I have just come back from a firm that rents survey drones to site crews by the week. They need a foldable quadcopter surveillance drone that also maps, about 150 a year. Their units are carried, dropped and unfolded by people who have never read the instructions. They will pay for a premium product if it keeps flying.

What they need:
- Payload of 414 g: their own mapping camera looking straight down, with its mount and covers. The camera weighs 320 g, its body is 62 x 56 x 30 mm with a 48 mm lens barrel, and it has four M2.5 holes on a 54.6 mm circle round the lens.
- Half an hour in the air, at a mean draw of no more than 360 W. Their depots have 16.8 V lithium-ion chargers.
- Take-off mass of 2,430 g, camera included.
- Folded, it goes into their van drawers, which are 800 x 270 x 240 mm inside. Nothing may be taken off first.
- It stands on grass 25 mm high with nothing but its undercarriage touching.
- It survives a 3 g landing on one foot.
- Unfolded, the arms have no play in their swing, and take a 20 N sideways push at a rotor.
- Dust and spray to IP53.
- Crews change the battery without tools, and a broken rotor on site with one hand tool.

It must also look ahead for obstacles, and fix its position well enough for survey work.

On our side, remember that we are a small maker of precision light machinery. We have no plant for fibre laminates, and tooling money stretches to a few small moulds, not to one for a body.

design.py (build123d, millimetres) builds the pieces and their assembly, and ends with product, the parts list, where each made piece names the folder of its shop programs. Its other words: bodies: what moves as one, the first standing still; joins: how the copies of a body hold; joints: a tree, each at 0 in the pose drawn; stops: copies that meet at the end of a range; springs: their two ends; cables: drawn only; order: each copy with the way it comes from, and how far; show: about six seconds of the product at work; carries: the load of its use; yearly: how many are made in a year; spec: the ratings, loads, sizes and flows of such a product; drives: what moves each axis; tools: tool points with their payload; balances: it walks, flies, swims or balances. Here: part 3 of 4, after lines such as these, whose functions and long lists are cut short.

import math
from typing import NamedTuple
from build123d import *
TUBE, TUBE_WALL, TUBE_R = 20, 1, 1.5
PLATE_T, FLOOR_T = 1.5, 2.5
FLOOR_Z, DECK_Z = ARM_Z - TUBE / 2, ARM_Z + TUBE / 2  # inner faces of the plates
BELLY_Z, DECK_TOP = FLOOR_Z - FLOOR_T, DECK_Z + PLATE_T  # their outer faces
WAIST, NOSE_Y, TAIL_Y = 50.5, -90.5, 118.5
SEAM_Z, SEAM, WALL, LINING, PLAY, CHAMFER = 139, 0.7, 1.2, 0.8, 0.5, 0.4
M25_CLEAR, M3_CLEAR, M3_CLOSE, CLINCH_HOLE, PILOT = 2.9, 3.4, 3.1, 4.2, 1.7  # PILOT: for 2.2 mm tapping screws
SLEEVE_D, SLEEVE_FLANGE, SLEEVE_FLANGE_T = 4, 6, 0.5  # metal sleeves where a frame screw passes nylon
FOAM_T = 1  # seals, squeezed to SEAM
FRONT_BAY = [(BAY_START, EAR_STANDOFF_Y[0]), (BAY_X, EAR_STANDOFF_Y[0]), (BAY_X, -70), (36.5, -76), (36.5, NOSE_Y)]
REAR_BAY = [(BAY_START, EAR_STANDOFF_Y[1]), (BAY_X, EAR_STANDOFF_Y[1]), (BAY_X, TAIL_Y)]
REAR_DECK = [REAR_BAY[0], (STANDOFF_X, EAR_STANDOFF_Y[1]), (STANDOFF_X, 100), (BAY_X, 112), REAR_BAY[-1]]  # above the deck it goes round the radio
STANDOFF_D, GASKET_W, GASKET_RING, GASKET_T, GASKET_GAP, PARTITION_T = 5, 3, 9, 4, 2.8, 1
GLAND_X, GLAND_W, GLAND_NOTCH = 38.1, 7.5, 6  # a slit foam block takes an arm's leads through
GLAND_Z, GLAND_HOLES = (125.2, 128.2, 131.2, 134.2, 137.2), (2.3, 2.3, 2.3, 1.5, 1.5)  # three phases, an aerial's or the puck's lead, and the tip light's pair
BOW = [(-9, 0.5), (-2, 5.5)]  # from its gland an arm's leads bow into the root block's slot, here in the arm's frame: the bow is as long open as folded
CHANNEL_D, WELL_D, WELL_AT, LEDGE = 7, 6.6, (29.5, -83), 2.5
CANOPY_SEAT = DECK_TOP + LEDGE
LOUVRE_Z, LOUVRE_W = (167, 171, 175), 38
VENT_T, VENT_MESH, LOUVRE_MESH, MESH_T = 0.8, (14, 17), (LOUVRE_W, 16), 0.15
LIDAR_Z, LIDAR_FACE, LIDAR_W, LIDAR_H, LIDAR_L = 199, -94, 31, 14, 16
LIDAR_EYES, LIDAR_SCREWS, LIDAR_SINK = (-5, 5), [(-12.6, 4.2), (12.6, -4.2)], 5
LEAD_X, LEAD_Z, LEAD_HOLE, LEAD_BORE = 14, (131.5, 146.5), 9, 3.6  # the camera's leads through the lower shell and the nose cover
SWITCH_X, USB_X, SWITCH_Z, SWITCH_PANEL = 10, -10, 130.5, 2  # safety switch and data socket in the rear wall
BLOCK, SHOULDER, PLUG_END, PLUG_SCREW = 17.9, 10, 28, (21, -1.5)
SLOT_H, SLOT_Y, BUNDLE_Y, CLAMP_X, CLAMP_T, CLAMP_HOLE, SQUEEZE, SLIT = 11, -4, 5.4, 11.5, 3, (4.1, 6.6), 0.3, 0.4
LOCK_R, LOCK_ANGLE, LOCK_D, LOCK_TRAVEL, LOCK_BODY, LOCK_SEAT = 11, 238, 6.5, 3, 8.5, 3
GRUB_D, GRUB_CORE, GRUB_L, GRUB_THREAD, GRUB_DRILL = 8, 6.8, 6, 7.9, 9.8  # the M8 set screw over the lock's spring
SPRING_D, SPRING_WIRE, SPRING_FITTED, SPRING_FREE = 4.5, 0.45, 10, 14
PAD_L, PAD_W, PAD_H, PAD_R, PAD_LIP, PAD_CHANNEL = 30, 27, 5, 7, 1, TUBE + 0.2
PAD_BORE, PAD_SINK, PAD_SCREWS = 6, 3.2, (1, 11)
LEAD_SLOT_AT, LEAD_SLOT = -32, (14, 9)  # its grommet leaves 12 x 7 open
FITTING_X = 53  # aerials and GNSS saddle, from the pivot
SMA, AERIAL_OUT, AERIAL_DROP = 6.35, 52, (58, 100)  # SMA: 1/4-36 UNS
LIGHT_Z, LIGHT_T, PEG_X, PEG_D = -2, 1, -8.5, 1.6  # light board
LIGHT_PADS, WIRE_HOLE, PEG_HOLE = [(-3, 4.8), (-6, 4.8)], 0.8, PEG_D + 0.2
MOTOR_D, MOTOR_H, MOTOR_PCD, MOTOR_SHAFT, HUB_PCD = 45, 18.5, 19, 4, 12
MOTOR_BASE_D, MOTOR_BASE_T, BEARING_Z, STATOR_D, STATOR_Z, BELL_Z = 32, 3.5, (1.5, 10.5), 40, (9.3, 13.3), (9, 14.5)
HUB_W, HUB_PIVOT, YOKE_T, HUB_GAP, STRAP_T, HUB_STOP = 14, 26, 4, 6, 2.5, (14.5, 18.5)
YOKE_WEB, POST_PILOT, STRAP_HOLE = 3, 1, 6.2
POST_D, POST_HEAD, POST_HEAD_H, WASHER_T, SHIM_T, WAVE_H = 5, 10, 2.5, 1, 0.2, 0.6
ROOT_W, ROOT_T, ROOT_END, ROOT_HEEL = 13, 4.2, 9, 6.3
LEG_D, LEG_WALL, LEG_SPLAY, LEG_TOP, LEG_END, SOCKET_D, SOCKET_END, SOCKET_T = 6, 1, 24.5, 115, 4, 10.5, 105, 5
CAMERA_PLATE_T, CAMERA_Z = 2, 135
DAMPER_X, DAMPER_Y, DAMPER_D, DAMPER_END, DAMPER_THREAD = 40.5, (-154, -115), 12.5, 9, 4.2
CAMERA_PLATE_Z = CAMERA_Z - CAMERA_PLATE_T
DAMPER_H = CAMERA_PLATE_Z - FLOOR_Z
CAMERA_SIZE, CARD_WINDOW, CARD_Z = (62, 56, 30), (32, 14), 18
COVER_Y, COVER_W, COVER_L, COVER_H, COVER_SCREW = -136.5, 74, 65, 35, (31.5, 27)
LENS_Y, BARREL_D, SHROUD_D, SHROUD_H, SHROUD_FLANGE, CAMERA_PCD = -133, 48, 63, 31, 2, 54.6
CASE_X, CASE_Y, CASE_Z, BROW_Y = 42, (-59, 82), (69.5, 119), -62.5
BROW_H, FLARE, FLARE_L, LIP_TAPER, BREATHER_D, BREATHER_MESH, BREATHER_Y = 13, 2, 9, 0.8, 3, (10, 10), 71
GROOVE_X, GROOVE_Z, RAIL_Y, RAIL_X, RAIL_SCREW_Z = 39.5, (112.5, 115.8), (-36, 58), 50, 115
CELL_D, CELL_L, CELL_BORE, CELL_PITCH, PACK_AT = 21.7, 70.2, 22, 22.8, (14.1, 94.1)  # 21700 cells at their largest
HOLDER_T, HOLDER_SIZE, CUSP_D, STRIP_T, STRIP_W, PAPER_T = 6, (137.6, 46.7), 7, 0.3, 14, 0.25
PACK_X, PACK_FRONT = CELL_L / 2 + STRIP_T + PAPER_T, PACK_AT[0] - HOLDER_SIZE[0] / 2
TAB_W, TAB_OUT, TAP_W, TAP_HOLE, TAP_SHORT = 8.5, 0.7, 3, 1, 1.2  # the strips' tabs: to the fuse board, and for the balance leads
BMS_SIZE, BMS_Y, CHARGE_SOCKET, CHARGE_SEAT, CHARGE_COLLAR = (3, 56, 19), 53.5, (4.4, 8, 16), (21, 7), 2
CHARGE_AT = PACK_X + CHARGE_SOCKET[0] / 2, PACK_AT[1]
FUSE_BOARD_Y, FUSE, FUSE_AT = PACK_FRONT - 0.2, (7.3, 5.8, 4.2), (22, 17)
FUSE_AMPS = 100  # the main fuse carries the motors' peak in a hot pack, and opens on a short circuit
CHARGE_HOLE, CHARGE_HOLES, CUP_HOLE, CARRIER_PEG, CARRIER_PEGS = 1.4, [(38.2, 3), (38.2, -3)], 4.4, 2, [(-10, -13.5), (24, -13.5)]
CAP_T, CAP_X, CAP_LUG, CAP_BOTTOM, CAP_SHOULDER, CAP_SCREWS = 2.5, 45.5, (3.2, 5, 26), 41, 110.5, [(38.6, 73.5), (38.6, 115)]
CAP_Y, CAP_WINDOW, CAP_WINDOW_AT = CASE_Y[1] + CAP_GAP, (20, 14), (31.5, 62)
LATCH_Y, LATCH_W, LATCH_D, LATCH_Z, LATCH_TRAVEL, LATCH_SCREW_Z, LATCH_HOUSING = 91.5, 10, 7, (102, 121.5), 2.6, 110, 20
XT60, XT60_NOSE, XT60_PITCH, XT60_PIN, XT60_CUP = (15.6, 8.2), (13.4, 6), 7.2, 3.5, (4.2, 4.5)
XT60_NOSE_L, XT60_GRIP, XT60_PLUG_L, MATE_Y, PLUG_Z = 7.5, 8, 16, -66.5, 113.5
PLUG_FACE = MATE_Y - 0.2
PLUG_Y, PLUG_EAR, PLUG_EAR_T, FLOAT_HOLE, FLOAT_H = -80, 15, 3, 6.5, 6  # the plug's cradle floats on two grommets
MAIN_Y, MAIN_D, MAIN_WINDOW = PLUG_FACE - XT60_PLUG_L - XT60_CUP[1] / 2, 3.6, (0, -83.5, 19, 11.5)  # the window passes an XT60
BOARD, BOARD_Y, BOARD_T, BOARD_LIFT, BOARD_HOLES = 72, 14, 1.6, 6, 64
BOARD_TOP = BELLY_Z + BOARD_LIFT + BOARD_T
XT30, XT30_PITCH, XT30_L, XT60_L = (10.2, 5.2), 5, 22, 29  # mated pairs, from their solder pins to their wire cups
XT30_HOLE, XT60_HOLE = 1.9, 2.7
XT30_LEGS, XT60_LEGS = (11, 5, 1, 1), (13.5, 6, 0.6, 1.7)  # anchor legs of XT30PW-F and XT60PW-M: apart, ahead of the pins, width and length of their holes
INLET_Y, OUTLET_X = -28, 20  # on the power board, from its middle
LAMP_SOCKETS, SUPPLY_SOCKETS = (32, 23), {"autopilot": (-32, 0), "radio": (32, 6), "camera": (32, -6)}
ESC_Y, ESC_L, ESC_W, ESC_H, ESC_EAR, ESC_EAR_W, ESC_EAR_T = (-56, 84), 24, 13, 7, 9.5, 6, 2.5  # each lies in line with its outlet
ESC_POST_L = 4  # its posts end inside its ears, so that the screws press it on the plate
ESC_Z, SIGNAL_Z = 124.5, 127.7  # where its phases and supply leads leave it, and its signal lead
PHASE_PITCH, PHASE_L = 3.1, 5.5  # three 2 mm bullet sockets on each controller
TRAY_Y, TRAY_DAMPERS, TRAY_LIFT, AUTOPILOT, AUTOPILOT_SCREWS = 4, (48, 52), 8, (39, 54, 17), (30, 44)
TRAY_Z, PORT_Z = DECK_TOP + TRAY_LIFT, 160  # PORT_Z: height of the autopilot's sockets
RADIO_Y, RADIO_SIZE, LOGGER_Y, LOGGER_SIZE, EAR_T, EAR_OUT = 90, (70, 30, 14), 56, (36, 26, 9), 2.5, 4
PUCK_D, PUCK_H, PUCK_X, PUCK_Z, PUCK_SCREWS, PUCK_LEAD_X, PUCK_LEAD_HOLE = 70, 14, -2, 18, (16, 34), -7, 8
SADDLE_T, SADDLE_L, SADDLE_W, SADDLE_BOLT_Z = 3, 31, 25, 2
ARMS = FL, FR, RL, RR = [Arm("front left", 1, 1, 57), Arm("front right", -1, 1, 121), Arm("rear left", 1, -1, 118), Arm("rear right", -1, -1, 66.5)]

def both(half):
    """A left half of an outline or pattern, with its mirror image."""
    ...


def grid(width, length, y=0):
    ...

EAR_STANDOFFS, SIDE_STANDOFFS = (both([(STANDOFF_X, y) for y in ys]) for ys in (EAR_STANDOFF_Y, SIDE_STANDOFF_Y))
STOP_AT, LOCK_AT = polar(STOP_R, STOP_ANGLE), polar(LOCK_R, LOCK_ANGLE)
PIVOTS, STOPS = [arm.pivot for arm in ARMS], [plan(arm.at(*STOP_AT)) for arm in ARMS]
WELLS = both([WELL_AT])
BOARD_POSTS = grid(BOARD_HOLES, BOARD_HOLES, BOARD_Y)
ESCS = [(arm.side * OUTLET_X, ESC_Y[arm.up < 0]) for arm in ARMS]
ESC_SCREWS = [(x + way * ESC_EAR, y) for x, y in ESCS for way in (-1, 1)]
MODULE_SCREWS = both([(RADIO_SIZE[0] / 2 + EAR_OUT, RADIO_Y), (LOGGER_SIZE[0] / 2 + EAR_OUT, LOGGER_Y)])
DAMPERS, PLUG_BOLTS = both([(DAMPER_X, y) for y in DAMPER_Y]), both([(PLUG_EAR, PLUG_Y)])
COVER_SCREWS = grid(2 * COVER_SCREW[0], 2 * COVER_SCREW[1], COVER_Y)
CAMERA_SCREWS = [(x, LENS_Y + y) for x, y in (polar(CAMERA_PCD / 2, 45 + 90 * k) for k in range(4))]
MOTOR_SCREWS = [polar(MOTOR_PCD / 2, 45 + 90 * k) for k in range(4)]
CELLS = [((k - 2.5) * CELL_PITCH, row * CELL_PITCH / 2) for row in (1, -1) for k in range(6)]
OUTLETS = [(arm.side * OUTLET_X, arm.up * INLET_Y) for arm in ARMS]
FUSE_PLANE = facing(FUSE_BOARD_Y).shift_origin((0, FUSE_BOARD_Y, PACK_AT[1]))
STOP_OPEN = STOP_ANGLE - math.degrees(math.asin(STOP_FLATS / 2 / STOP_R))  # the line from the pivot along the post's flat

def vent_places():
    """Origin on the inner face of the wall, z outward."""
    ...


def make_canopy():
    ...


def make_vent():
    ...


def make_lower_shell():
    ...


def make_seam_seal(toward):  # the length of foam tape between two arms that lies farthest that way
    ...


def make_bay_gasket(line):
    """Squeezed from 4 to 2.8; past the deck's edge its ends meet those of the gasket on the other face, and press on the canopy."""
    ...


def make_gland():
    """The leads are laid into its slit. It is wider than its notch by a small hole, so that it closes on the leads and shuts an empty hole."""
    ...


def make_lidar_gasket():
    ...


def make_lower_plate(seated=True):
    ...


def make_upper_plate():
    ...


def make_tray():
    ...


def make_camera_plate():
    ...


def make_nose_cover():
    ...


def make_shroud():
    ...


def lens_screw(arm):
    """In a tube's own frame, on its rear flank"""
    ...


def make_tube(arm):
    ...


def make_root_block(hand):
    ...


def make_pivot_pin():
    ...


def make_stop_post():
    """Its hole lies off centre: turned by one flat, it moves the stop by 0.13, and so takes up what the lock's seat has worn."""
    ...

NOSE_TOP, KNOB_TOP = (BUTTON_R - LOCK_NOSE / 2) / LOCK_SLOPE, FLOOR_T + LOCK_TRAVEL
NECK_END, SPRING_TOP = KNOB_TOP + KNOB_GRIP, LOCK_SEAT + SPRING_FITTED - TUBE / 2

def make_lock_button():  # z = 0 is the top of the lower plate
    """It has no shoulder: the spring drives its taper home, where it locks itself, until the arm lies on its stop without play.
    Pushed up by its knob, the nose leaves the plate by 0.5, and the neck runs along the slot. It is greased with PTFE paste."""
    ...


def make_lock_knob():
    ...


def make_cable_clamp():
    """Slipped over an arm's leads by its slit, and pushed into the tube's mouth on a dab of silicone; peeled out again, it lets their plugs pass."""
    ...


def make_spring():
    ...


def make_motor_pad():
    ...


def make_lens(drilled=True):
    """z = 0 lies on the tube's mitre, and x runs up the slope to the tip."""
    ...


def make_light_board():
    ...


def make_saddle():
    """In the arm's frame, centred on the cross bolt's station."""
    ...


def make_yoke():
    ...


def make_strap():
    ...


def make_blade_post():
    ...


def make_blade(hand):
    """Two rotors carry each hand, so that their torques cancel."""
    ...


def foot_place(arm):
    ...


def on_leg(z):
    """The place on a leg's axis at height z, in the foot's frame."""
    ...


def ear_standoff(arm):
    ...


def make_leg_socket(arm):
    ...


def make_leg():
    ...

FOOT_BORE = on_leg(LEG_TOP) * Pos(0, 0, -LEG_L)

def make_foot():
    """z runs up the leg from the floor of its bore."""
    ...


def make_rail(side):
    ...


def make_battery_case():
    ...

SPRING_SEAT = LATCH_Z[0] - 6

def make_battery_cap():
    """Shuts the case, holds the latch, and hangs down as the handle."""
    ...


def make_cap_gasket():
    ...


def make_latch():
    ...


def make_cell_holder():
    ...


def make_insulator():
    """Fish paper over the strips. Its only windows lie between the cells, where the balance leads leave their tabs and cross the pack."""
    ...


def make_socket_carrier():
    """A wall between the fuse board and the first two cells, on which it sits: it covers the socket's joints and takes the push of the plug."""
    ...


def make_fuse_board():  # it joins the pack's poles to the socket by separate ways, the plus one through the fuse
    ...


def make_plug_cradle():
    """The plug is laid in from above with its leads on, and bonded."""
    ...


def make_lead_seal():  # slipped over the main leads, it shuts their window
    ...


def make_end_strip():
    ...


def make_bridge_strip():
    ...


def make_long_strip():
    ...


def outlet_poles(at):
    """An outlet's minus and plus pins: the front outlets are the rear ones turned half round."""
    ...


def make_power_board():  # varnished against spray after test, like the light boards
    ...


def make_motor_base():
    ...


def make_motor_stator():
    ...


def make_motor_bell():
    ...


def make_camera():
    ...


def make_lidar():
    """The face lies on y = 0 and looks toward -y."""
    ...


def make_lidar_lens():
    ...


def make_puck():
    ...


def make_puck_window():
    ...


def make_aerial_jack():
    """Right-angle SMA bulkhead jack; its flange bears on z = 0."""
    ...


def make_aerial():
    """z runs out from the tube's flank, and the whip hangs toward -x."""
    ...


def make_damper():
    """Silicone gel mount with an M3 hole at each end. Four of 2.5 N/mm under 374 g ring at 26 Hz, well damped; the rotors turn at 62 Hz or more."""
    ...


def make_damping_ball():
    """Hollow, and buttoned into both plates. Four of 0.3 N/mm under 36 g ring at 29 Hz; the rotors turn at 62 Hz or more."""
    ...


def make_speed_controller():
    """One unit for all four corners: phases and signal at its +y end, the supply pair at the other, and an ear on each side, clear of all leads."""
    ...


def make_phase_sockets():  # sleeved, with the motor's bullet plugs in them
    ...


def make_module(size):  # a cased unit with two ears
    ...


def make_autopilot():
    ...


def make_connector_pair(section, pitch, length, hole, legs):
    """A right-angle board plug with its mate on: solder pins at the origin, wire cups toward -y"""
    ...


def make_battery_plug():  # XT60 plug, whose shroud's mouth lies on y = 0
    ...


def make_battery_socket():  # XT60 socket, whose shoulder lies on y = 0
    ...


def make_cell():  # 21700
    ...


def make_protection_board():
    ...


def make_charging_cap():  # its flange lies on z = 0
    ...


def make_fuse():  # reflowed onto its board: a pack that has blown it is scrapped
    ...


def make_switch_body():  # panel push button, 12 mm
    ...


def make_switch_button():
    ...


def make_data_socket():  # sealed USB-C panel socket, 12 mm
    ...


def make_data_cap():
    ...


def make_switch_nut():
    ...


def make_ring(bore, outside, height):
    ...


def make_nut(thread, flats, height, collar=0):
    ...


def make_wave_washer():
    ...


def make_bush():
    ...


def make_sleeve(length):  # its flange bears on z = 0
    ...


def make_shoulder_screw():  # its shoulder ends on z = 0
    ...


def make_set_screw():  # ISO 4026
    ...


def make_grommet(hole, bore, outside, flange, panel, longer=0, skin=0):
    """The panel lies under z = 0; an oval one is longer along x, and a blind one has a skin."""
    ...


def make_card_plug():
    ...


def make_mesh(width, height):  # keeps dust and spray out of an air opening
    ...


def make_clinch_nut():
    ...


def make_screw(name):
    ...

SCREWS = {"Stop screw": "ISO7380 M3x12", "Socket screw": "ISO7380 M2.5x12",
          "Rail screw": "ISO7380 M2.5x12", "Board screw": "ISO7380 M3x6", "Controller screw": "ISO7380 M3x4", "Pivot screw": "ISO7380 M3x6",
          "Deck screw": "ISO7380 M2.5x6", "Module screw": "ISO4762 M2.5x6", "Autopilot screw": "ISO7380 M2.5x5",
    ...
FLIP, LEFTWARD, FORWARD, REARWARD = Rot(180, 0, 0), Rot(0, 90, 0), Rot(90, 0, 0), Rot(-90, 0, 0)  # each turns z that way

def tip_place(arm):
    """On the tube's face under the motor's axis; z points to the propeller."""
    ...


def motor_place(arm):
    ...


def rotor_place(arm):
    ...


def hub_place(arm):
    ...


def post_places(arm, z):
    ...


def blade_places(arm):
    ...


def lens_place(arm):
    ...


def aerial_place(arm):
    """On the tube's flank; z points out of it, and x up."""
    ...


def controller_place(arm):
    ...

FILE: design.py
def gasket_places(z):
    """Left and right, under or over the middle of the deck."""
    return [Pos(0, 0, DECK_Z + PLATE_T / 2 + z) * turn * Pos(0, 0, -GASKET_T / 2) for turn in (Rot(), Rot(0, 180, 0))]


def on(z, points, turn=Rot()):
    return [Pos(x, y, z) * turn for x, y in points]


FRONT_ARMS, CLOCKWISE, ANTICLOCKWISE = (FL, FR), (FL, RR), (FR, RL)
SADDLE, SWITCH = RL.at(FITTING_X, 0), Pos(SWITCH_X, TAIL_Y, SWITCH_Z) * REARWARD
PUCK, USB = SADDLE * Pos(PUCK_X, 0, PUCK_Z), Pos(USB_X - SWITCH_X, 0) * SWITCH
PACK = Plane.YZ.location * Pos(*PACK_AT)  # x along the pack, y up, z along the cells
PLUS_LEFT = (0, 1, 2, 9, 10, 11)  # the cells whose plus ends point to the left: the pack's plus is the upper end strip, beside the fuse
CELL_PLACES = [PACK * Pos(at) * (Rot() if k in PLUS_LEFT else FLIP) for k, at in enumerate(CELLS)]

if __name__ == "__main__":
    screw = {role: make_screw(name) for role, name in SCREWS.items()}
    vent, pin, button, spring, bush, leg, foot = make_vent(), make_pivot_pin(), make_lock_button(), make_spring(), make_bush(), make_leg(), make_foot()
    block, blade = {hand: make_root_block(hand) for hand in (1, -1)}, {hand: make_blade(hand) for hand in (1, -1)}
    pad, lens, light_board, yoke, strap, post = make_motor_pad(), make_lens(), make_light_board(), make_yoke(), make_strap(), make_blade_post()
    base, stator, bell, bearing, controller = make_motor_base(), make_motor_stator(), make_motor_bell(), make_ring(4, 9, 4), make_speed_controller()
    standoff, stop_post, pivot_washer = make_ring(2.5, STANDOFF_D, TUBE), make_stop_post(), make_ring(3.2, 9, 0.8)
    board_post, controller_post = make_ring(3, CLINCH_HOLE, BOARD_LIFT), make_ring(3, CLINCH_HOLE, ESC_POST_L)
    blade_washer, shim, wave_washer = make_ring(5.3, 10, WASHER_T), make_ring(POST_D, 10, SHIM_T), make_wave_washer()
    lock_nut, clinch_nut, jack_nut = make_nut(3, 5.5, 2.4, 1.6), make_clinch_nut(), make_nut(SMA, 8, 1.6)
    jack, aerial, eye, window = make_aerial_jack(), make_aerial(), make_lidar_lens(), make_puck_window()
    damper, ball, knob, grub, phase_sockets = make_damper(), make_damping_ball(), make_lock_knob(), make_set_screw(), make_phase_sockets()
    canopy_sleeve, rail_sleeve, panel_nut, side_seal = make_sleeve(LEDGE), make_sleeve(BELLY_Z - RAIL_SCREW_Z), make_switch_nut(), make_seam_seal((1, 0))
    lead_grommet, plug_bolt = make_grommet(LEAD_HOLE, LEAD_BORE, 12, 1.2, WALL), make_shoulder_screw()
    float_grommet = make_grommet(FLOAT_HOLE, 4, 9, (FLOAT_H - PLUG_EAR_T) / 2, PLUG_EAR_T)
    cell_ring, insulator = make_ring(12, 21, PAPER_T), make_insulator()
    slot_grommet = make_grommet(LEAD_SLOT[1], 7, 12, 1, TUBE_WALL, LEAD_SLOT[0] - LEAD_SLOT[1])
    vent_mesh, outlet = make_mesh(*VENT_MESH), make_connector_pair(XT30, XT30_PITCH, XT30_L, XT30_HOLE, XT30_LEGS)
    clamp, cell, holder, end_strip, long_strip = make_cable_clamp(), make_cell(), make_cell_holder(), make_end_strip(), make_long_strip()
    front_gasket, rear_gasket, deck_gasket, gland = make_bay_gasket(FRONT_BAY), make_bay_gasket(REAR_BAY), make_bay_gasket(REAR_DECK), make_gland()
    assembly = Compound(children=[
        Pos(0, 0, BELLY_Z) * make_lower_plate(),  # Lower plate-1
        Pos(0, 0, DECK_Z) * make_upper_plate(),  # Upper plate-1
        Pos(0, 0, 0) * make_lower_shell(),  # Lower shell-1
        Pos(0, 0, 0) * make_canopy(),  # Canopy-1
        *[plane.location * vent for plane in vent_places()],  # Vent
        *[plane.offset(-VENT_T).location * vent_mesh for plane in vent_places()],  # Vent mesh
        Pos(0, NOSE_Y + WALL, LOUVRE_Z[1] + 0.5) * FORWARD * make_mesh(*LOUVRE_MESH),  # Louvre mesh-1
        *[Pos(0, 0, SEAM_Z + FOAM_T / 2) * turn * Pos(0, 0, -FOAM_T / 2) * side_seal for turn in (Rot(), Rot(0, 180, 0))],  # Side seal
        Pos(0, 0, SEAM_Z) * make_seam_seal((0, -1)),  # Nose seal-1
        Pos(0, 0, SEAM_Z) * make_seam_seal((0, 1)),  # Tail seal-1
        *[place * front_gasket for place in gasket_places(-GASKET_T / 2) + gasket_places(GASKET_T / 2)],  # Front bay gasket
        *[place * rear_gasket for place in gasket_places(-GASKET_T / 2)],  # Rear bay gasket
        *[place * deck_gasket for place in gasket_places(GASKET_T / 2)],  # Rear deck gasket
        *[Pos(arm.side * GLAND_X, ear_standoff(arm)[1] + GASKET_T / 2, FLOOR_Z + LINING) * FORWARD * gland for arm in ARMS],  # Gland
        Pos(LEAD_X, NOSE_Y, LEAD_Z[0]) * FORWARD * lead_grommet,  # Grommet-1
        Pos(LEAD_X, COVER_Y + COVER_L / 2, LEAD_Z[1]) * REARWARD * lead_grommet,  # Grommet-2
        *[place * canopy_sleeve for place in on(CANOPY_SEAT, SIDE_STANDOFFS + WELLS)],  # Canopy sleeve
        *[place * screw["Canopy screw"] for place in on(CANOPY_SEAT + SLEEVE_FLANGE_T, SIDE_STANDOFFS)],  # Canopy screw
        *[place * screw["Well screw"] for place in on(CANOPY_SEAT + SLEEVE_FLANGE_T, WELLS)],  # Well screw
        *[place * clinch_nut for place in on(DECK_Z, MODULE_SCREWS, FLIP)],  # Clinch nut
        *[place * standoff for place in on(FLOOR_Z, [ear_standoff(arm) for arm in ARMS] + SIDE_STANDOFFS + WELLS)],  # Standoff
        *[place * screw["Deck screw"] for place in on(DECK_TOP, EAR_STANDOFFS) + on(BELLY_Z, WELLS, FLIP)],  # Deck screw
        Pos(0, LIDAR_FACE, LIDAR_Z) * make_lidar(),  # Lidar-1
        Pos(0, LIDAR_FACE + LIDAR_L + SEAM, LIDAR_Z) * FORWARD * make_lidar_gasket(),  # Lidar gasket-1
        *[Pos(x, LIDAR_FACE, LIDAR_Z) * FORWARD * eye for x in LIDAR_EYES],  # Lidar lens
        *[Pos(x, LIDAR_FACE + LIDAR_SINK, LIDAR_Z + z) * FORWARD * screw["Lidar screw"] for x, z in LIDAR_SCREWS],  # Lidar screw
        SWITCH * make_switch_body(),  # Safety switch-1
        SWITCH * make_switch_button(),  # Safety button-1
        SWITCH * panel_nut,  # Switch nut-1
        USB * make_data_socket(),  # Data socket-1
        USB * panel_nut,  # Data socket nut-1
        USB * Pos(0, 0, 1.5) * make_data_cap(),  # Data cap-1

        *[place * board_post for place in on(BELLY_Z, BOARD_POSTS)],  # Board post
        *[place * controller_post for place in on(BELLY_Z, ESC_SCREWS)],  # Controller post
        Pos(0, BOARD_Y, BOARD_TOP - BOARD_T) * make_power_board(),  # Power board-1
        Pos(0, BOARD_Y + INLET_Y, BOARD_TOP) * make_connector_pair(XT60, XT60_PITCH, XT60_L, XT60_HOLE, XT60_LEGS),  # Inlet connector-1
        *[Pos(x, BOARD_Y + y, BOARD_TOP) * Rot(0, 0, 180 * (y > 0)) * outlet for x, y in OUTLETS],  # Outlet connector
        *[place * screw["Board screw"] for place in on(BOARD_TOP, BOARD_POSTS)],  # Board screw
        *[controller_place(arm) * controller for arm in ARMS],  # Speed controller
        *[controller_place(arm) * Pos(0, (ESC_L + PHASE_L) / 2, ESC_Z - FLOOR_Z) * phase_sockets for arm in ARMS],  # Phase sockets
        *[place * screw["Controller screw"] for place in on(FLOOR_Z + ESC_EAR_T, ESC_SCREWS)],  # Controller screw
        Pos(0, RADIO_Y, DECK_TOP) * make_module(RADIO_SIZE),  # Radio-1
        Pos(0, LOGGER_Y, DECK_TOP) * make_module(LOGGER_SIZE),  # Logger-1
        *[place * screw["Module screw"] for place in on(DECK_TOP + EAR_T, MODULE_SCREWS)],  # Module screw
        Pos(0, TRAY_Y, TRAY_Z) * make_tray(),  # Tray-1
        *[place * ball for place in on(DECK_TOP, grid(*TRAY_DAMPERS, TRAY_Y))],  # Tray damper
        Pos(0, TRAY_Y, TRAY_Z + PLATE_T) * make_autopilot(),  # Autopilot-1
        *[place * screw["Autopilot screw"] for place in on(TRAY_Z, grid(*AUTOPILOT_SCREWS, TRAY_Y), FLIP)],  # Autopilot screw

        Pos(0, PLUG_FACE, PLUG_Z) * make_battery_plug(),  # Battery plug-1
        Pos(0, 0, 0) * make_plug_cradle(),  # Plug cradle-1
        Pos(*MAIN_WINDOW[:2], FLOOR_Z - PLATE_T) * make_lead_seal(),  # Lead seal-1
        *[place * float_grommet for place in on(BELLY_Z - (FLOAT_H - PLUG_EAR_T) / 2, PLUG_BOLTS)],  # Plug grommet
        *[place * plug_bolt for place in on(BELLY_Z, PLUG_BOLTS, FLIP)],  # Plug bolt
        *[place * lock_nut for place in on(FLOOR_Z, PLUG_BOLTS)],  # Plug nut
        *[place * damper for place in on(FLOOR_Z, DAMPERS)],  # Camera damper
        *[place * screw["Fork screw"] for place in on(BELLY_Z, DAMPERS, FLIP)],  # Fork screw
        *[place * screw["Damper screw"] for place in on(CAMERA_Z, DAMPERS)],  # Damper screw
        Pos(0, 0, CAMERA_PLATE_Z) * make_camera_plate(),  # Camera plate-1
        Pos(0, LENS_Y, CAMERA_Z) * make_camera(),  # Camera-1
        Pos(0, LENS_Y, CAMERA_PLATE_Z) * make_shroud(),  # Lens shroud-1
        *[place * screw["Camera screw"] for place in on(CAMERA_PLATE_Z - SHROUD_FLANGE, CAMERA_SCREWS, FLIP)],  # Camera screw
        Pos(0, COVER_Y, CAMERA_Z) * make_nose_cover(),  # Nose cover-1
        Pos(-COVER_W / 2, COVER_Y, CAMERA_Z + CARD_Z) * Rot(0, 0, -90) * FORWARD * make_card_plug(),  # Card plug-1
        *[place * screw["Cover screw"] for place in on(CAMERA_PLATE_Z, COVER_SCREWS, FLIP)],  # Cover screw

        *[place * pin for place in on(BELLY_Z, PIVOTS)],  # Pivot pin
        *[place * pivot_washer for place in on(DECK_TOP, PIVOTS)],  # Pivot washer
        *[place * screw["Pivot screw"] for place in on(DECK_TOP + 0.8, PIVOTS)],  # Pivot screw
        *[arm.at(*STOP_AT, -TUBE / 2) * Rot(0, 0, arm.hand * STOP_OPEN) * stop_post for arm in ARMS],  # Stop post
        *[arm.at(*LOCK_AT, -TUBE / 2) * button for arm in ARMS],  # Lock button
        *[arm.at(*LOCK_AT, -TUBE / 2 - KNOB_TOP) * knob for arm in ARMS],  # Lock knob
        *[arm.at(*LOCK_AT, LOCK_SEAT - TUBE / 2) * spring for arm in ARMS],  # Lock spring
        *[arm.at(*LOCK_AT, SPRING_TOP + GRUB_L) * grub for arm in ARMS],  # Lock screw
        *[arm.place * block[1] for arm in CLOCKWISE],  # Root block
        *[arm.place * block[-1] for arm in ANTICLOCKWISE],  # Mirrored root block
        *[arm.place * turn * Pos(0, 0, BLOCK / 2) * bush for arm in ARMS for turn in (Rot(), FLIP)],  # Bush
        *[arm.at(CLAMP_X, BLOCK / 2) * Rot(0, 0, 90 * arm.hand) * FORWARD * Pos(0, 0, -CLAMP_T / 2) * clamp for arm in ARMS],  # Cable clamp
        *[arm.at(*PLUG_SCREW, -TUBE / 2) * FLIP * screw["Block screw"] for arm in ARMS],  # Block screw
        FL.place * make_tube(FL),  # Front left tube-1
        FR.place * make_tube(FR),  # Front right tube-1
        RL.place * make_tube(RL),  # Rear left tube-1
        RR.place * make_tube(RR),  # Rear right tube-1
        *[tip_place(arm) * Pos(LEAD_SLOT_AT, 0) * slot_grommet for arm in ARMS],  # Slot grommet
        SADDLE * Pos(PUCK_LEAD_X, 0, TUBE / 2) * make_grommet(PUCK_LEAD_HOLE, 2.4, 10.5, 1.2, TUBE_WALL),  # GNSS grommet-1
        *[lens_place(arm) * lens for arm in ARMS],  # Lens
        *[arm.place * Pos(lens_screw(arm)) * Rot(-90 * arm.side, 0, 0) * screw["Lens screw"] for arm in ARMS],  # Lens screw
        *[lens_place(arm) * Pos(0, 0, LIGHT_Z - LIGHT_T) * light_board for arm in ARMS],  # Light board
        *[aerial_place(arm) * Pos(0, 0, -TUBE_WALL) * jack for arm in FRONT_ARMS],  # Aerial jack
        *[aerial_place(arm) * jack_nut for arm in FRONT_ARMS],  # Jack nut
        *[aerial_place(arm) * aerial for arm in FRONT_ARMS],  # Aerial
        SADDLE * make_saddle(),  # GNSS saddle-1
        SADDLE * Pos(0, -SADDLE_W / 2, SADDLE_BOLT_Z) * FORWARD * screw["Saddle bolt"],  # Saddle bolt-1
        SADDLE * Pos(0, SADDLE_W / 2, SADDLE_BOLT_Z) * REARWARD * lock_nut,  # Saddle nut-1
        PUCK * make_puck(),  # GNSS puck-1
        *[PUCK * Rot(0, 0, turn) * window for turn in (0, 180)],  # GNSS window
        *[PUCK * place * screw["Puck screw"] for place in on(-SADDLE_T, grid(*PUCK_SCREWS), FLIP)],  # Puck screw

        *[tip_place(arm) * pad for arm in ARMS],  # Motor pad
        *[tip_place(arm) * Pos(x, 0, -TUBE_WALL) * FLIP * screw["Pad screw"] for arm in ARMS for x in PAD_SCREWS],  # Pad screw
        *[tip_place(arm) * place * screw["Motor screw"] for arm in ARMS for place in on(PAD_SINK, MOTOR_SCREWS, FLIP)],  # Motor screw
        *[motor_place(arm) * base for arm in ARMS],  # Motor base
        *[motor_place(arm) * stator for arm in ARMS],  # Motor stator
        *[motor_place(arm) * Pos(0, 0, z) * bearing for arm in ARMS for z in BEARING_Z],  # Motor bearing
        *[rotor_place(arm) * bell for arm in ARMS],  # Motor bell
        *[hub_place(arm) * yoke for arm in ARMS],  # Hub yoke
        *[hub_place(arm) * place * screw["Hub screw"] for arm in ARMS for place in on(YOKE_WEB, both([(HUB_PCD / 2, 0)]))],  # Hub screw
        *[hub_place(arm) * Pos(0, 0, YOKE_T + HUB_GAP) * strap for arm in ARMS],  # Hub strap
        *[place * post for arm in ARMS for place in post_places(arm, YOKE_T + HUB_GAP + STRAP_T)],  # Blade post
        *[place * screw["Post screw"] for arm in ARMS for place in post_places(arm, YOKE_T + HUB_GAP + STRAP_T + POST_HEAD_H)],  # Post screw
        *[place * blade_washer for arm in ARMS for place in post_places(arm, YOKE_T)],  # Blade washer
        *[place * shim for arm in ARMS for place in post_places(arm, YOKE_T + WASHER_T + ROOT_T)],  # Shim
        *[place * wave_washer for arm in ARMS for place in post_places(arm, YOKE_T + HUB_GAP - WAVE_H)],  # Wave washer
        *[place * blade[1] for arm in CLOCKWISE for place in blade_places(arm)],  # Clockwise blade
        *[place * blade[-1] for arm in ANTICLOCKWISE for place in blade_places(arm)],  # Anticlockwise blade

        Pos(0, 0, 0) * make_leg_socket(FL),  # Front left socket-1
        Pos(0, 0, 0) * make_leg_socket(FR),  # Front right socket-1
        Pos(0, 0, 0) * make_leg_socket(RL),  # Rear left socket-1
        Pos(0, 0, 0) * make_leg_socket(RR),  # Rear right socket-1
        *[place * screw["Stop screw"] for place in on(BELLY_Z - SOCKET_T, STOPS, FLIP)],  # Stop screw
        *[place * screw["Socket screw"] for place in on(BELLY_Z - SOCKET_T, [ear_standoff(arm) for arm in ARMS], FLIP)],  # Socket screw
        *[foot_place(arm) * on_leg(LEG_TOP) * leg for arm in ARMS],  # Leg
        *[foot_place(arm) * FOOT_BORE * foot for arm in ARMS],  # Foot

        Pos(0, 0, 0) * make_rail(1),  # Left rail-1
        Pos(0, 0, 0) * make_rail(-1),  # Right rail-1
        *[place * rail_sleeve for place in on(RAIL_SCREW_Z, SIDE_STANDOFFS, FLIP)],  # Rail sleeve
        *[place * screw["Rail screw"] for place in on(RAIL_SCREW_Z - SLEEVE_FLANGE_T, SIDE_STANDOFFS, FLIP)],  # Rail screw
        Pos(0, 0, 0) * make_battery_case(),  # Battery case-1
        Pos(0, 0, 0) * make_battery_cap(),  # Battery cap-1
        Pos(0, CAP_Y, sum(CASE_Z) / 2) * FORWARD * make_cap_gasket(),  # Cap gasket-1
        Pos(CHARGE_AT[0], CAP_Y + CAP_T + CHARGE_COLLAR, CHARGE_AT[1]) * REARWARD * make_charging_cap(),  # Charging cap-1
        Pos(0, BREATHER_Y, CASE_Z[0] + WALL) * FLIP * make_mesh(*BREATHER_MESH),  # Breather mesh-1
        *[Pos(x, CAP_Y + CAP_T, z) * REARWARD * screw["Cap screw"] for x, z in both(CAP_SCREWS)],  # Cap screw
        Pos(0, LATCH_Y, 0) * make_latch(),  # Latch-1
        Pos(0, LATCH_Y, SPRING_SEAT) * spring,  # Latch spring-1

        Pos(LATCH_HOUSING / 2, LATCH_Y, LATCH_SCREW_Z) * LEFTWARD * screw["Latch screw"],  # Latch screw-1
        Pos(0, MATE_Y, PLUG_Z) * make_battery_socket(),  # Battery socket-1
        Pos(0, 0, 0) * make_socket_carrier(),  # Socket carrier-1
        FUSE_PLANE.location * make_fuse_board(),  # Fuse board-1
        FUSE_PLANE.location * Pos(*FUSE_AT, BOARD_T) * make_fuse(),  # Fuse-1
        Pos(PACK_X + BMS_SIZE[0] / 2, BMS_Y, PACK_AT[1]) * make_protection_board(),  # Protection board-1
        *[place * cell for place in CELL_PLACES],  # Cell
        *[place * Pos(0, 0, CELL_L / 2 - PAPER_T) * cell_ring for place in CELL_PLACES],  # Cell ring
        *[PACK * Pos(0, 0, z) * insulator for z in (PACK_X - PAPER_T, -PACK_X)],  # Insulator
        *[PACK * Pos(0, 0, z) * holder for z in (CELL_L / 2 - HOLDER_T, -CELL_L / 2)],  # Cell holder
        *[PACK * Pos(*CELLS[k], CELL_L / 2) * end_strip for k in (1, 7)],  # End strip
        PACK * Pos(CELLS[4][0], 0, CELL_L / 2) * make_bridge_strip(),  # Bridge strip-1
        *[PACK * Pos(0, CELLS[k][1], -CELL_L / 2 - STRIP_T) * Rot(0, 0, turn) * long_strip for k, turn in ((0, 0), (6, 180))],  # Long strip
    ])


# The product

def copies(name, count=1, first=1):
    return [f"{name}-{k}" for k in range(first, first + count)]


def of(arm, name, each=1, among=ARMS):
    """The copies of a piece that belong to one arm."""
    return copies(name, each, among.index(arm) * each + 1) if arm in among else []


def own(arm, name):
    return f"{arm.name.capitalize()} {name}-1"


def block_of(arm):
    return (of(arm, "Root block", 1, CLOCKWISE) + of(arm, "Mirrored root block", 1, ANTICLOCKWISE))[0]


def blades_of(arm):
    return of(arm, "Clockwise blade", 2, CLOCKWISE) + of(arm, "Anticlockwise blade", 2, ANTICLOCKWISE)


def xyz(point):
    return [round(v, 3) for v in (point.position if isinstance(point, Location) else Vector(point))]


def made(name, material, finish):
    return {name: {"folder": name.lower().replace(" ", "_"), "material": material, "finish": finish}}


def bought(name, material, finish, grams, *threads):
    return {"bought": name, "material": material, "finish": finish, "grams": grams, **({"threads": list(threads)} if threads else {})}


def thread(d, start, end, at=(0, 0), male=False):
    return {"male": male, "d": d, "pitch": {2.5: 0.45, 3: 0.5, SMA: 0.706, 12: 0.75}[d], "from": [*at, start], "to": [*at, end]}


def put(names, way=None, travel=30):
    step = {"put": [names] if isinstance(names, str) else names}
    return {**step, "from": xyz(way), "travel": travel} if way else step


def cable(d, colour, *runs, bend=3.5):
    """A lead through corners, in runs (body, corner, ...) between which it lies free; every corner is rounded to so many diameters or more."""
    through = []
    for body, *run in runs:
        corners = [Vector(xyz(corner)) for corner in run]
        ways = [(b - a).normalized() for a, b in zip(corners, corners[1:])]
        through.append((body, corners[0], ways[0]))
        for corner, before, after in zip(corners[1:], ways, ways[1:]):
            reach = d * max(bend * math.tan(math.radians(before.get_angle(after)) / 2), 1)
            through += [(body, corner - before * reach, before), (body, corner + after * reach, after)]
        through.append((body, corners[-1], ways[-1]))
    return {"d": d, "finish": f"{colour} rubber", "through": [[body, xyz(point), xyz(way)] for body, point, way in through]}


UP, DOWN, AHEAD, ASTERN, LEFT, RIGHT = (0, 0, 1), (0, 0, -1), (0, -1, 0), (0, 1, 0), (1, 0, 0), (-1, 0, 0)
SOCKET_TOP = BOARD_TOP + 1  # contacts of the power board's JST GH sockets
PORT_X, PORT_FRONT, PORT_BACK = AUTOPILOT[0] / 2, TRAY_Y - AUTOPILOT[1] / 2, TRAY_Y + AUTOPILOT[1] / 2
RADIO_FRONT, CAMERA_BACK, SWITCH_TABS = RADIO_Y - RADIO_SIZE[1] / 2, COVER_Y + CAMERA_SIZE[1] / 2 - 3, TAIL_Y - 23


def supply_socket(name, z=SOCKET_TOP):
    x, y = SUPPLY_SOCKETS[name]
    return x, BOARD_Y + y, z


def arm_cables(arm):
    body, side, up = f"{arm.name} arm", arm.side, arm.up
    (x, y), outlet = ESCS[ARMS.index(arm)], OUTLETS[ARMS.index(arm)]
    inner, far, cups, lamp_y = y + up * ESC_L / 2, y - up * ESC_L / 2, BOARD_Y + outlet[1] - up * XT30_L, BOARD_Y - up * LAMP_SOCKETS[1]
    gland_x, gland_y = side * GLAND_X, ear_standoff(arm)[1]

    def through_gland(z):
        return (gland_x, gland_y + up * 5, z), (gland_x, gland_y - up * GASKET_T / 2, z)

    def past_pin(across, rise):
        """From the bow's end along the root block's slot, and through the clamp."""
        return *[arm.at(u - across / 2, v + across, rise + 0.3) for u, v in BOW], arm.at(6, BUNDLE_Y + across, rise), arm.at(30, BUNDLE_Y + across, rise)

    leads = []
    for k, (across, rise) in enumerate(((-1.2, -0.7), (1.2, -0.7), (0, 1.4))):  # three phases, 18 AWG: under the outlet, and back to the gland
        lane, seat, slot = rise - 3 * up, up * (TUBE / 2 + PAD_H + MOTOR_BASE_T / 2) + rise, arm.reach + LEAD_SLOT_AT - 0.4 * up * rise
        socket, mouth = x + side * (1 - k) * PHASE_PITCH, inner + up * PHASE_L
        turn = mouth + up * (8.2 + 2.8 * k)
        leads.append(cable(2.3, "black", ("frame", (socket, mouth, ESC_Z), (socket, turn, ESC_Z), (gland_x + side * 2, turn, ESC_Z + 1.4 * k),
                                          *through_gland(GLAND_Z[k])),
                           (body, *past_pin(across, rise - 1.8), arm.at(47, across, rise - 3),
                            arm.at(70, across, rise - 3), arm.at(slot - 11.8, across, lane), arm.at(slot + 7, across, seat),
                            arm.at(arm.reach - MOTOR_BASE_D / 2, across, seat))))
    # 16 AWG, 60 mm long: the pair loops back over its controller, and gives the 6 mm that its plug needs. It is plugged in after the phases.
    loop, top, level = far - up * 8.5, ESC_Z + 16.7, BOARD_TOP + XT30[1] / 2
    for (at, _), colour in zip(outlet_poles(outlet), ("black", "red")):
        leads.append(cable(2.6, colour, ("frame", (at, far, ESC_Z), (at, loop, ESC_Z), (at, loop, top), (at, far + up * 8, top),
                                         (at, cups - up * 5, level), (at, cups, level)), bend=3.2))
    riser, port = inner + up * 5, TRAY_Y - up * 20
    leads.append(cable(1.4, "white", ("frame", (x, inner, SIGNAL_Z), (x, riser, SIGNAL_Z), (x, riser, 136), (side * 28, riser, 140), (side * 28, riser, PORT_Z + 4),
                                      (side * 28, port, PORT_Z), (side * PORT_X, port, PORT_Z))))
    for at, colour, apart in zip(LIGHT_PADS, ("red", "black"), (0.45 * up, -0.45 * up)):  # 28 AWG to the tip light
        pad, pin = lens_place(arm) * Pos(*at, LIGHT_Z - LIGHT_T), (side * LAMP_SOCKETS[0], lamp_y + up * apart)
        along = [(39, -4.8, 1.5), (47, -4.8, -1.5), (60, -4.8, -1.5), (72, -4.8, 3), (95, -4.8 * side, 3), (arm.reach - 70, -4.8 * side, -5.5 * up)]
        leads.append(cable(0.9, colour, ("frame", (*pin, SOCKET_TOP), (*pin, 138.5 + apart), (gland_x, lamp_y - up * 12, 138.5 + apart),
                                         *through_gland(GLAND_Z[4] + apart)),
                           (body, *past_pin(-1.4, 2.2 + apart), *[arm.at(u, v, w + apart) for u, v, w in along], pad * Pos(0, 0, -7), pad)))
    if up > 0:  # RG178 from the radio to the aerial's jack
        start = side * 12, RADIO_Y - 3
        leads.append(cable(1.4, "brown", ("frame", (*start, DECK_TOP), (*start, 138), (side * 12, 70, 138), (side * 12, 50, 140.5), (side * 12, -8, 140.5),
                                          (gland_x, -33, GLAND_Z[3]), through_gland(GLAND_Z[3])[1]),
                           (body, *past_pin(1.2, 2.3), arm.at(42, 5, 0), arm.at(FITTING_X - 2.75, 5, 0))))
    if arm == RL:  # CAN lead of the GNSS puck
        down = FITTING_X + PUCK_LEAD_X
        leads.append(cable(2.4, "black", ("frame", (12, PORT_BACK, PORT_Z), (12, 41, PORT_Z), (32, 63.5, PORT_Z), (35, 63.5, GLAND_Z[3]),
                                          (gland_x, gland_y - 4, GLAND_Z[3]), through_gland(GLAND_Z[3])[1]),
                           (body, *past_pin(1, 2.1), arm.at(down, 0, 0.2), arm.at(down, 0, PUCK_Z))))
    return leads


def body_cables():
    inlet_z, cups = BOARD_TOP + XT60[1] / 2, BOARD_Y + INLET_Y - XT60_L
    leads = [cable(MAIN_D, colour, ("frame", (x, MAIN_Y, PLUG_Z + XT60_CUP[0] / 2), (x, MAIN_Y, inlet_z + rise), (x, -67, inlet_z + rise),
                                    (-x, cups - 9, inlet_z + rise), (-x, cups, inlet_z)), bend=3)  # half a twist on the way
             for x, rise, colour in ((XT60_PITCH / 2, 2.8, "red"), (-XT60_PITCH / 2, -0.8, "black"))]
    leads += [cable(1.2, "white", ("frame", (SWITCH_X + x, SWITCH_TABS, SWITCH_Z), (SWITCH_X + x, 93, SWITCH_Z), (x, 86, SWITCH_Z), (x, 72, SWITCH_Z), (x, 72, PORT_Z),
                                    (x + 4, PORT_BACK + 12, PORT_Z), (x + 4, PORT_BACK, PORT_Z))) for x in (-2.5, 2.5)]
    lane, lidar = 149, LIDAR_FACE + LIDAR_L

    def to_camera(across, rise):
        """Down through the deck, out of the lower shell, and up in a loop that lets the camera float."""
        x, low, high, loop = LEAD_X + across, LEAD_Z[0] + rise, LEAD_Z[1] + rise, NOSE_Y - 6.6 + rise
        return (x, -50, lane + rise), (x, -64, 137 + rise), (x, -78, low), (x, loop, low), (x, loop, high), (x, CAMERA_BACK, high)

    leads += [cable(2.4, "red", ("frame", supply_socket("autopilot"), supply_socket("autopilot", PORT_Z),
                                 (-PORT_X, supply_socket("autopilot")[1], PORT_Z))),
              cable(1.6, "orange", ("frame", supply_socket("radio"), supply_socket("radio", lane), (32, 38, lane), (23, 50, lane + 3), (23, RADIO_FRONT, lane + 3))),
              cable(1.6, "red", ("frame", supply_socket("camera"), supply_socket("camera", lane), (34, -29, lane), *to_camera(0.8, -0.5))),
              cable(1.6, "grey", ("frame", (12, PORT_FRONT, PORT_Z), (12, -36, PORT_Z), *to_camera(0, 0.9))),
              cable(1.6, "blue", ("frame", (-33, RADIO_FRONT, lane), (-33, 66, lane), (-37, 56, lane), (-37, -37, lane), (-25, -45, lane), (0, -45, lane), *to_camera(-0.8, -0.5))),
              # The lidar's lead has a loop under the roof: the canopy lifts 60 mm, and the lead is unplugged at the autopilot.
              cable(1.4, "grey", ("frame", (-4, PORT_FRONT, PORT_Z), (-4, -70, PORT_Z), (-4, -70, 172), (-14, -30, 172), (-14, -30, 183), (0, -55, 183),
                                  (0, lidar + 5.5, 183), (0, lidar + 5.5, LIDAR_Z), (0, lidar, LIDAR_Z))),
              cable(1.6, "grey", ("frame", (-12, PORT_BACK, PORT_Z), (-12, 56, PORT_Z), (-12, 70, 155), (-12, RADIO_FRONT, 155))),
              cable(1.4, "grey", ("frame", (-5, PORT_BACK, PORT_Z), (-5, LOGGER_Y - 6, PORT_Z), (-5, LOGGER_Y - 6, DECK_TOP + LOGGER_SIZE[2]))),
              cable(1.6, "blue", ("frame", (USB_X, TAIL_Y - 16, 133.5), (USB_X, 99.5, 133.5), (-6, 92, 136), (-6, 62, 136), (-6, 62, DECK_TOP)))]
    return leads


def battery_cables():
    """The charging pair, 18 AWG, runs 15 mm apart, each lead over the fish paper on its own pole's strip. The three balance leads end on the strips' tabs."""
    face, lane, front, (y, z) = CELL_L / 2, PACK_X + BMS_SIZE[0] / 2, BMS_Y - BMS_SIZE[1] / 2, PACK_AT
    leads = [cable(2.3, colour, ("battery", (x, FUSE_BOARD_Y, z + rise), (x, -48, z + rise), (lane, -30, z + 2.5 * rise), (lane, front, z + 2.5 * rise)))
             for (x, rise), colour in zip(CHARGE_HOLES, ("red", "black"))]
    return leads + [cable(0.8, "yellow", ("battery", *corners)) for corners in (
        [(-face, y + CELL_PITCH, z + TAP_SHORT), (PACK_X, y + CELL_PITCH, z + TAP_SHORT)],
        [(face + STRIP_T, y + TAP_SHORT, z), (lane + 1.2, y + TAP_SHORT, z), (lane + 1.2, front - 3, z + 1), (lane + 1, front, z + 1)],
        [(-face, y - CELL_PITCH, z - TAP_SHORT), (lane + 1.2, y - CELL_PITCH, z - TAP_SHORT), (lane + 1, front, z - 2)])]


ALUMINIUM, STRONG, GREY, BLACK = "aluminium 6061-T6", "aluminium 7075-T6", "#6e6b6b paint", "black anodised"
MOTOR, PUSH_BUTTON = "brushless outrunner motor 4005, 470 KV, 16.8 V 20 A, shaft 4", "panel push button 12 mm, momentary, flush, 2 A"
LIDAR, GNSS, JACK = "lidar rangefinder 5 V 0.5 W", "RTK GNSS receiver with compass, CAN, 5 V 1 W", "SMA right-angle bulkhead jack"
ESC, USB_SOCKET = "three-phase speed controller 16.8 V 30 A, DShot, with 2 mm bullet sockets", "sealed USB-C panel socket 12 mm with nut"
TAPE, LIMITER = "self-adhesive EPDM foam tape 1.3 x 1, cut to length", "flanged compression limiter M2.5, 4 x"
MESH = "self-adhesive water-repellent filter mesh"
pieces = {role: {"bought": name, "finish": "blackened steel"} for role, name in SCREWS.items()}
for material, finish, names in (
        ("PA12", GREY, ["Canopy", "Lower shell", "Nose cover", "Lens shroud", "Battery case", "Battery cap"]),
        ("PA12", "#e0a814 plastic", ["Vent", "Left rail", "Right rail", "Latch"]),
        ("PA12", "black plastic", ["GNSS saddle", "Cell holder", "Socket carrier", "Plug cradle"]),
        (STRONG, BLACK, ["Lower plate", "Upper plate", "Tray", "Camera plate", "Hub yoke", "Hub strap", "Blade post", "Leg"]),
        (ALUMINIUM, BLACK, ["Root block", "Mirrored root block", *[own(arm, part)[:-2] for arm in ARMS for part in ("tube", "socket")]]),
        (ALUMINIUM, "grey anodised", ["Motor pad", "Stop post"]),
        ("stainless steel 303", "stainless steel", ["Pivot pin", "Lock button"]),
        ("stainless spring steel 301", "stainless steel", ["Lock spring"]),
        ("PA6-GF30", "black plastic", ["Clockwise blade", "Anticlockwise blade"]),
        ("PC", "clear", ["Lens"]), ("rubber EPDM", "black rubber", ["Foot", "Cable clamp", "Lead seal"]),
        ("acetal (POM)", "black plastic", ["Lock knob"]),
        ("foam", "black rubber", ["Lidar gasket", "Front bay gasket", "Rear bay gasket", "Rear deck gasket", "Gland", "Cap gasket"]),
        ("card", "#4f7f6a plastic", ["Insulator"]),  # vulcanised fibre (fish paper)
        ("copper", "nickel", ["End strip", "Bridge strip", "Long strip"]),
        ("FR4", "green plastic", ["Power board", "Fuse board"]), ("FR4", "white plastic", ["Light board"])):
    for name in names:
        pieces.update(made(name, material, finish))
pieces.update({
    "Latch spring": pieces["Lock spring"],
    "Motor base": bought(MOTOR, "aluminium 7075", BLACK, 8, *[thread(3, 0, MOTOR_BASE_T, at) for at in MOTOR_SCREWS]),
    "Motor stator": bought(MOTOR, "copper on silicon steel", "silver", 25),
    "Motor bearing": bought(MOTOR, "bearing steel", "steel", 0.9),
    "Motor bell": bought(MOTOR, "aluminium and steel", BLACK, 20, *[thread(3, MOTOR_H, BELL_Z[1] + 0.5, at) for at in both([(HUB_PCD / 2, 0)])]),
    "Speed controller": bought(ESC, "aluminium", BLACK, 8), "Phase sockets": bought(ESC, "brass and polyolefin", "black plastic", 0.8),
    "Autopilot": bought("autopilot with two IMUs, compass and barometer, 5 V 2.5 W", "ABS", "black plastic", 27,
                        *[thread(2.5, 0, 4.5, at) for at in grid(*AUTOPILOT_SCREWS)]),
    "Radio": bought("2.4 GHz control and video radio, 9 to 12 V 4 W", "aluminium", BLACK, 38),
    "Logger": bought("PPK data logger 5 V 0.5 W", "ABS", "black plastic", 9),
    "Camera": bought("mapping camera 24 MP with 25 mm lens, SD card and video output, 8 V 5 W", "magnesium and glass", "black plastic", 320,
                     *[thread(2.5, 0, 5.5, (x, y - LENS_Y)) for x, y in CAMERA_SCREWS]),
    "Lidar": bought(LIDAR, "aluminium", BLACK, 8), "Lidar lens": bought(LIDAR, "glass", "silver", 0.15),
    "GNSS puck": bought(GNSS, "ABS", "black plastic", 45, *[thread(2.5, 0, 5.5, at) for at in grid(*PUCK_SCREWS)]),
    "GNSS window": bought(GNSS, "PC", "white plastic", 2),
    "Aerial": bought("2.4 GHz elbow aerial with SMA plug", "TPE", "black plastic", 10, thread(SMA, 2.5, 9)),
    "Aerial jack": bought(JACK, "brass", "gold", 2.8, thread(SMA, 0, 9.5, male=True)),
    "Jack nut": bought("SMA nut 1/4-36", "brass", "gold", 0.3, thread(SMA, 0, 1.6)),
    "Safety switch": bought(PUSH_BUTTON, "stainless steel 304", "stainless steel", 5, thread(12, 0, -12, male=True)),
    "Safety button": bought(PUSH_BUTTON, "stainless steel 304", "stainless steel", 0.8),
    "Switch nut": bought(PUSH_BUTTON, "nickel brass", "nickel", 1.1, thread(12, -2, -5)),
    "Cell": bought("lithium-ion cell 21700, 3.6 V 4200 mAh 45 A", "steel", "#3a7d5c plastic", 67),
    "Data socket": bought(USB_SOCKET, "PA6 and brass", "black plastic", 2.5, thread(12, 0, -12, male=True)),
    "Data socket nut": bought(USB_SOCKET, "nickel brass", "nickel", 1.1, thread(12, -2, -5)),
    "Data cap": bought("silicone dust cap for USB-C", "silicone", "black rubber", 0.25),
    "Charging cap": bought("oval silicone sealing plug for a 21 x 7 opening", "silicone", "black rubber", 0.6),
    "Cell ring": bought("self-adhesive fish-paper insulating ring for 21700 cells, 21 x 12 x 0.25", "card", "#4f7f6a plastic", 0.07),
    "Protection board": bought("4S lithium-ion protection board for the charging path, 8 A, with balancer, thermistor and charging socket", "FR4", "green plastic", 9),
    "Battery socket": bought("XT60 connector socket, 60 A, 100 A for 10 s", "PA6 and brass", "yellow plastic", 3),
    "Battery plug": bought("XT60 connector plug, 60 A, 100 A for 10 s", "PA6 and brass", "yellow plastic", 3.5),
    "Plug bolt": bought("shoulder screw 4 x 6, M3, 12.9", "alloy steel 12.9", "blackened steel", 1.7, thread(3, -1.5, -7, male=True)),
    "Plug grommet": {**bought("silicone mounting grommet for a 6.5 mm hole, 6.5 x 4, 3 mm panel", "silicone, 30 shore a", "black rubber", 0.25), "flexible": True},
    "Inlet connector": bought("XT60PW-M board connector with its plug, 60 A, 100 A for 10 s", "PA6 and brass", "yellow plastic", 7),
    "Outlet connector": bought("XT30PW-F board connector with its plug, 30 A", "PA6 and brass", "yellow plastic", 2),
    "Camera damper": bought("silicone gel vibration mount 12.5 x 11 M3, two tapped holes, 2.5 N/mm", "silicone gel", "black rubber", 2,
                            thread(3, 0, DAMPER_THREAD), thread(3, DAMPER_H, DAMPER_H - DAMPER_THREAD)),
    "Tray damper": {**bought("hollow silicone damping ball 11 x 8 for 5 mm holes, 0.3 N/mm", "silicone, 30 shore a", "black rubber", 0.45), "flexible": True},
    "Canopy sleeve": bought(f"{LIMITER} 2.5", "brass", "nickel", 0.24), "Rail sleeve": bought(f"{LIMITER} 4.5", "brass", "nickel", 0.35),
    **{name: bought(TAPE, "foam", "black rubber", 0.03) for name in ("Side seal", "Nose seal", "Tail seal")},
    "Card plug": {**bought("oval blind rubber grommet for a 32 x 14 slot, 1.2 mm panel", "rubber", "black rubber", 1), "flexible": True},
    "Standoff": bought("aluminium round spacer M2.5 x 20, threaded, outside 5", "aluminium", BLACK, 0.84, thread(2.5, 0, TUBE)),
    "Bush": bought("flanged plain bush 6 x 8 x 4, flange 12, plastic", "filled pa6 with solid lubricant", "dark grey plastic", 0.22),
    "Pivot washer": bought("large or penny washer ISO7093 M3, 9 x 0.8, zinc steel", "mild steel", "zinc steel", 0.35),
    "Blade washer": bought("ptfe washer M5, 5.3 x 10 x 1", "ptfe", "white plastic", 0.12),
    "Grommet": {**bought("slit rubber grommet for a 9 mm hole, 9 x 3.6, 1.2 mm panel", "rubber", "black rubber", 0.4), "flexible": True},
    "Slot grommet": {**bought("oval rubber grommet for a 14 x 9 slot, 1 mm panel", "rubber", "black rubber", 0.3), "flexible": True},
    "GNSS grommet": {**bought("slit rubber grommet for an 8 mm hole, 8 x 2.4, 1 mm panel", "rubber", "black rubber", 0.3), "flexible": True},
    "Vent mesh": bought(f"{MESH} 14 x 17", "polyester fabric", "black fabric", 0.03),
    "Louvre mesh": bought(f"{MESH} 38 x 16", "polyester fabric", "black fabric", 0.07),
    "Breather mesh": bought(f"{MESH} 10 x 10", "polyester fabric", "black fabric", 0.01),
    "Fuse": bought(f"high-current fuse {FUSE_AMPS} A 32 V, breaking capacity 1 kA, size 2822", "ceramic and copper", "white plastic", 0.6),
    "Shim": bought("shim ring 5 x 10 x 0.2, steel, DIN 988", "steel strip, cold rolled", "steel", 0.092),
    "Wave washer": {**bought("wave spring washer 5 x 10 x 0.15, for 5 mm shaft, 20 N", "stainless spring steel", "bright steel", 0.07), "flexible": True},
    "Plug nut": {"bought": "ISO10511 M3"}, "Lock screw": {"bought": "ISO4026 M8x6"}, "Saddle nut": {"bought": "ISO10511 M3", "finish": "blackened steel"},
    # The clinch parts are of the hardened stainless grade, since the plates are 7075
    "Clinch nut": {"bought": "CLINCH M2.5"}, "Board post": {"bought": "STANDOFF M3x6"}, "Controller post": {"bought": f"STANDOFF M3x{ESC_POST_L}"}})

STRIPS = {"End strip-1": (1, 2, 3), "End strip-2": (7, 8, 9), "Bridge strip-1": (4, 5, 6, 10, 11, 12), "Long strip-1": range(1, 7), "Long strip-2": range(7, 13)}
POSTS, CONNECTORS = copies("Board post", 4) + copies("Controller post", 8), ["Inlet connector-1", *copies("Outlet connector", 4)]
SEALS = [*copies("Side seal", 2), "Nose seal-1", "Tail seal-1"]
BAY_GASKETS, DECK_GASKETS = copies("Front bay gasket", 2) + copies("Rear bay gasket", 2), copies("Front bay gasket", 2, 3) + copies("Rear deck gasket", 2)
bodies = {"frame": ["Lower plate-1"], "safety button": ["Safety button-1"], "latch": ["Latch-1"],
          "battery": ["Battery case-1", "Battery cap-1", "Battery socket-1", "Fuse-1", "Protection board-1", "Latch screw-1", "Latch spring-1", "Socket carrier-1",
                      "Fuse board-1", "Cap gasket-1", "Charging cap-1", "Breather mesh-1",
                      *copies("Cell ring", 12), *copies("Insulator", 2), *copies("Cap screw", 4), *copies("Cell", 12), *copies("Cell holder", 2), *STRIPS]}
joins = [*[[name, "Lower plate-1", "press"] for name in POSTS], *[[name, "Upper plate-1", "press"] for name in copies("Clinch nut", 4)],
         *[[name, "Canopy-1", "glue"] for name in copies("Vent", 4)], ["Lidar gasket-1", "Canopy-1", "glue"], ["Lower shell-1", "Lower plate-1", "glue"],
         *[[name, "Lower shell-1", "glue"] for name in (*SEALS, *BAY_GASKETS, *copies("Gland", 4), "Lead seal-1")], ["Data cap-1", "Data socket-1", "press"],
         *[[name, "Upper plate-1", "glue"] for name in DECK_GASKETS],
         ["Cap gasket-1", "Battery cap-1", "glue"], ["Charging cap-1", "Battery cap-1", "press"], ["Breather mesh-1", "Battery case-1", "glue"],
         ["Grommet-1", "Lower shell-1", "snap"], ["Grommet-2", "Nose cover-1", "snap"], ["Card plug-1", "Nose cover-1", "snap"],
         *[[name, plate, "snap"] for name in copies("Tray damper", 4) for plate in ("Tray-1", "Upper plate-1")],
         ["Battery plug-1", "Plug cradle-1", "glue"], *[[name, "Plug cradle-1", "snap"] for name in copies("Plug grommet", 2)],
         *[[name, "Power board-1", "solder"] for name in CONNECTORS],
         *[[name, "Battery case-1", "glue"] for name in ("Battery socket-1", *copies("Cell holder", 2))],
         *[[name, "Fuse board-1", "solder"] for name in ("Battery socket-1", "Fuse-1", *copies("End strip", 2))],
         *[[name, "Socket carrier-1", "glue"] for name in ("Fuse board-1", "Cell-1")], ["Protection board-1", "Insulator-1", "glue"],
         ["Insulator-1", "Bridge strip-1", "glue"], ["Insulator-2", "Long strip-1", "glue"],
         *[[ring, name, "glue"] for ring, name in zip(copies("Cell ring", 12), copies("Cell", 12))],
         *[[mesh, name, "glue"] for mesh, name in zip(copies("Vent mesh", 4), copies("Vent", 4))], ["Louvre mesh-1", "Canopy-1", "glue"],
         *[[name, "Canopy-1", "glue"] for name in copies("Canopy sleeve", 6)],  # bonded in, they stay with the canopy and keep out the rain in its wells
         ["GNSS grommet-1", own(RL, "tube"), "snap"],
         *[[name, holder_name, "glue"] for name in copies("Cell", 12) for holder_name in copies("Cell holder", 2)],
         *[[name, f"Cell-{k}", "weld"] for name, cells in STRIPS.items() for k in cells]]  # laser spot welds
joints = [{"name": "battery", "type": "slide", "on": "frame", "moves": "battery", "at": [0, 0, PACK_AT[1]], "axis": ASTERN, "range": [0, 125], "comes_out": True,
           "after": {"latch": LATCH_TRAVEL}, "holds_by": ["Latch-1", "Lower plate-1"]},
          {"name": "latch", "type": "slide", "on": "battery", "moves": "latch", "at": [0, LATCH_Y, LATCH_Z[0]], "axis": DOWN, "range": [0, LATCH_TRAVEL]},
          {"name": "safety switch", "type": "slide", "on": "frame", "moves": "safety button", "at": xyz(SWITCH), "axis": AHEAD, "range": [0, 1.5]}]
stops = [{"joint": "battery", "at": 0, "between": ["Battery case-1", "Left rail-1"]}, {"joint": "latch", "at": 0, "between": ["Latch-1", "Latch screw-1"]},
         {"joint": "latch", "at": LATCH_TRAVEL, "between": ["Latch-1", "Battery cap-1"]}]
springs = [{"copy": "Latch spring-1", "from": ["battery", [0, LATCH_Y, SPRING_SEAT]], "to": ["latch", [0, LATCH_Y, SPRING_SEAT + SPRING_FITTED]]}]
drives, leg_steps, arm_groups, arm_steps, hub_steps = [], [], [], [], []
GNSS_COPIES = ["GNSS puck-1", *copies("GNSS window", 2)]
GNSS_STEPS = [put("GNSS grommet-1", UP), put("GNSS saddle-1", UP), put("Saddle bolt-1", RL.way(0, 1), 35), put("Saddle nut-1", RL.way(0, -1)),
              put(GNSS_COPIES, UP), put(copies("Puck screw", 4), DOWN)]
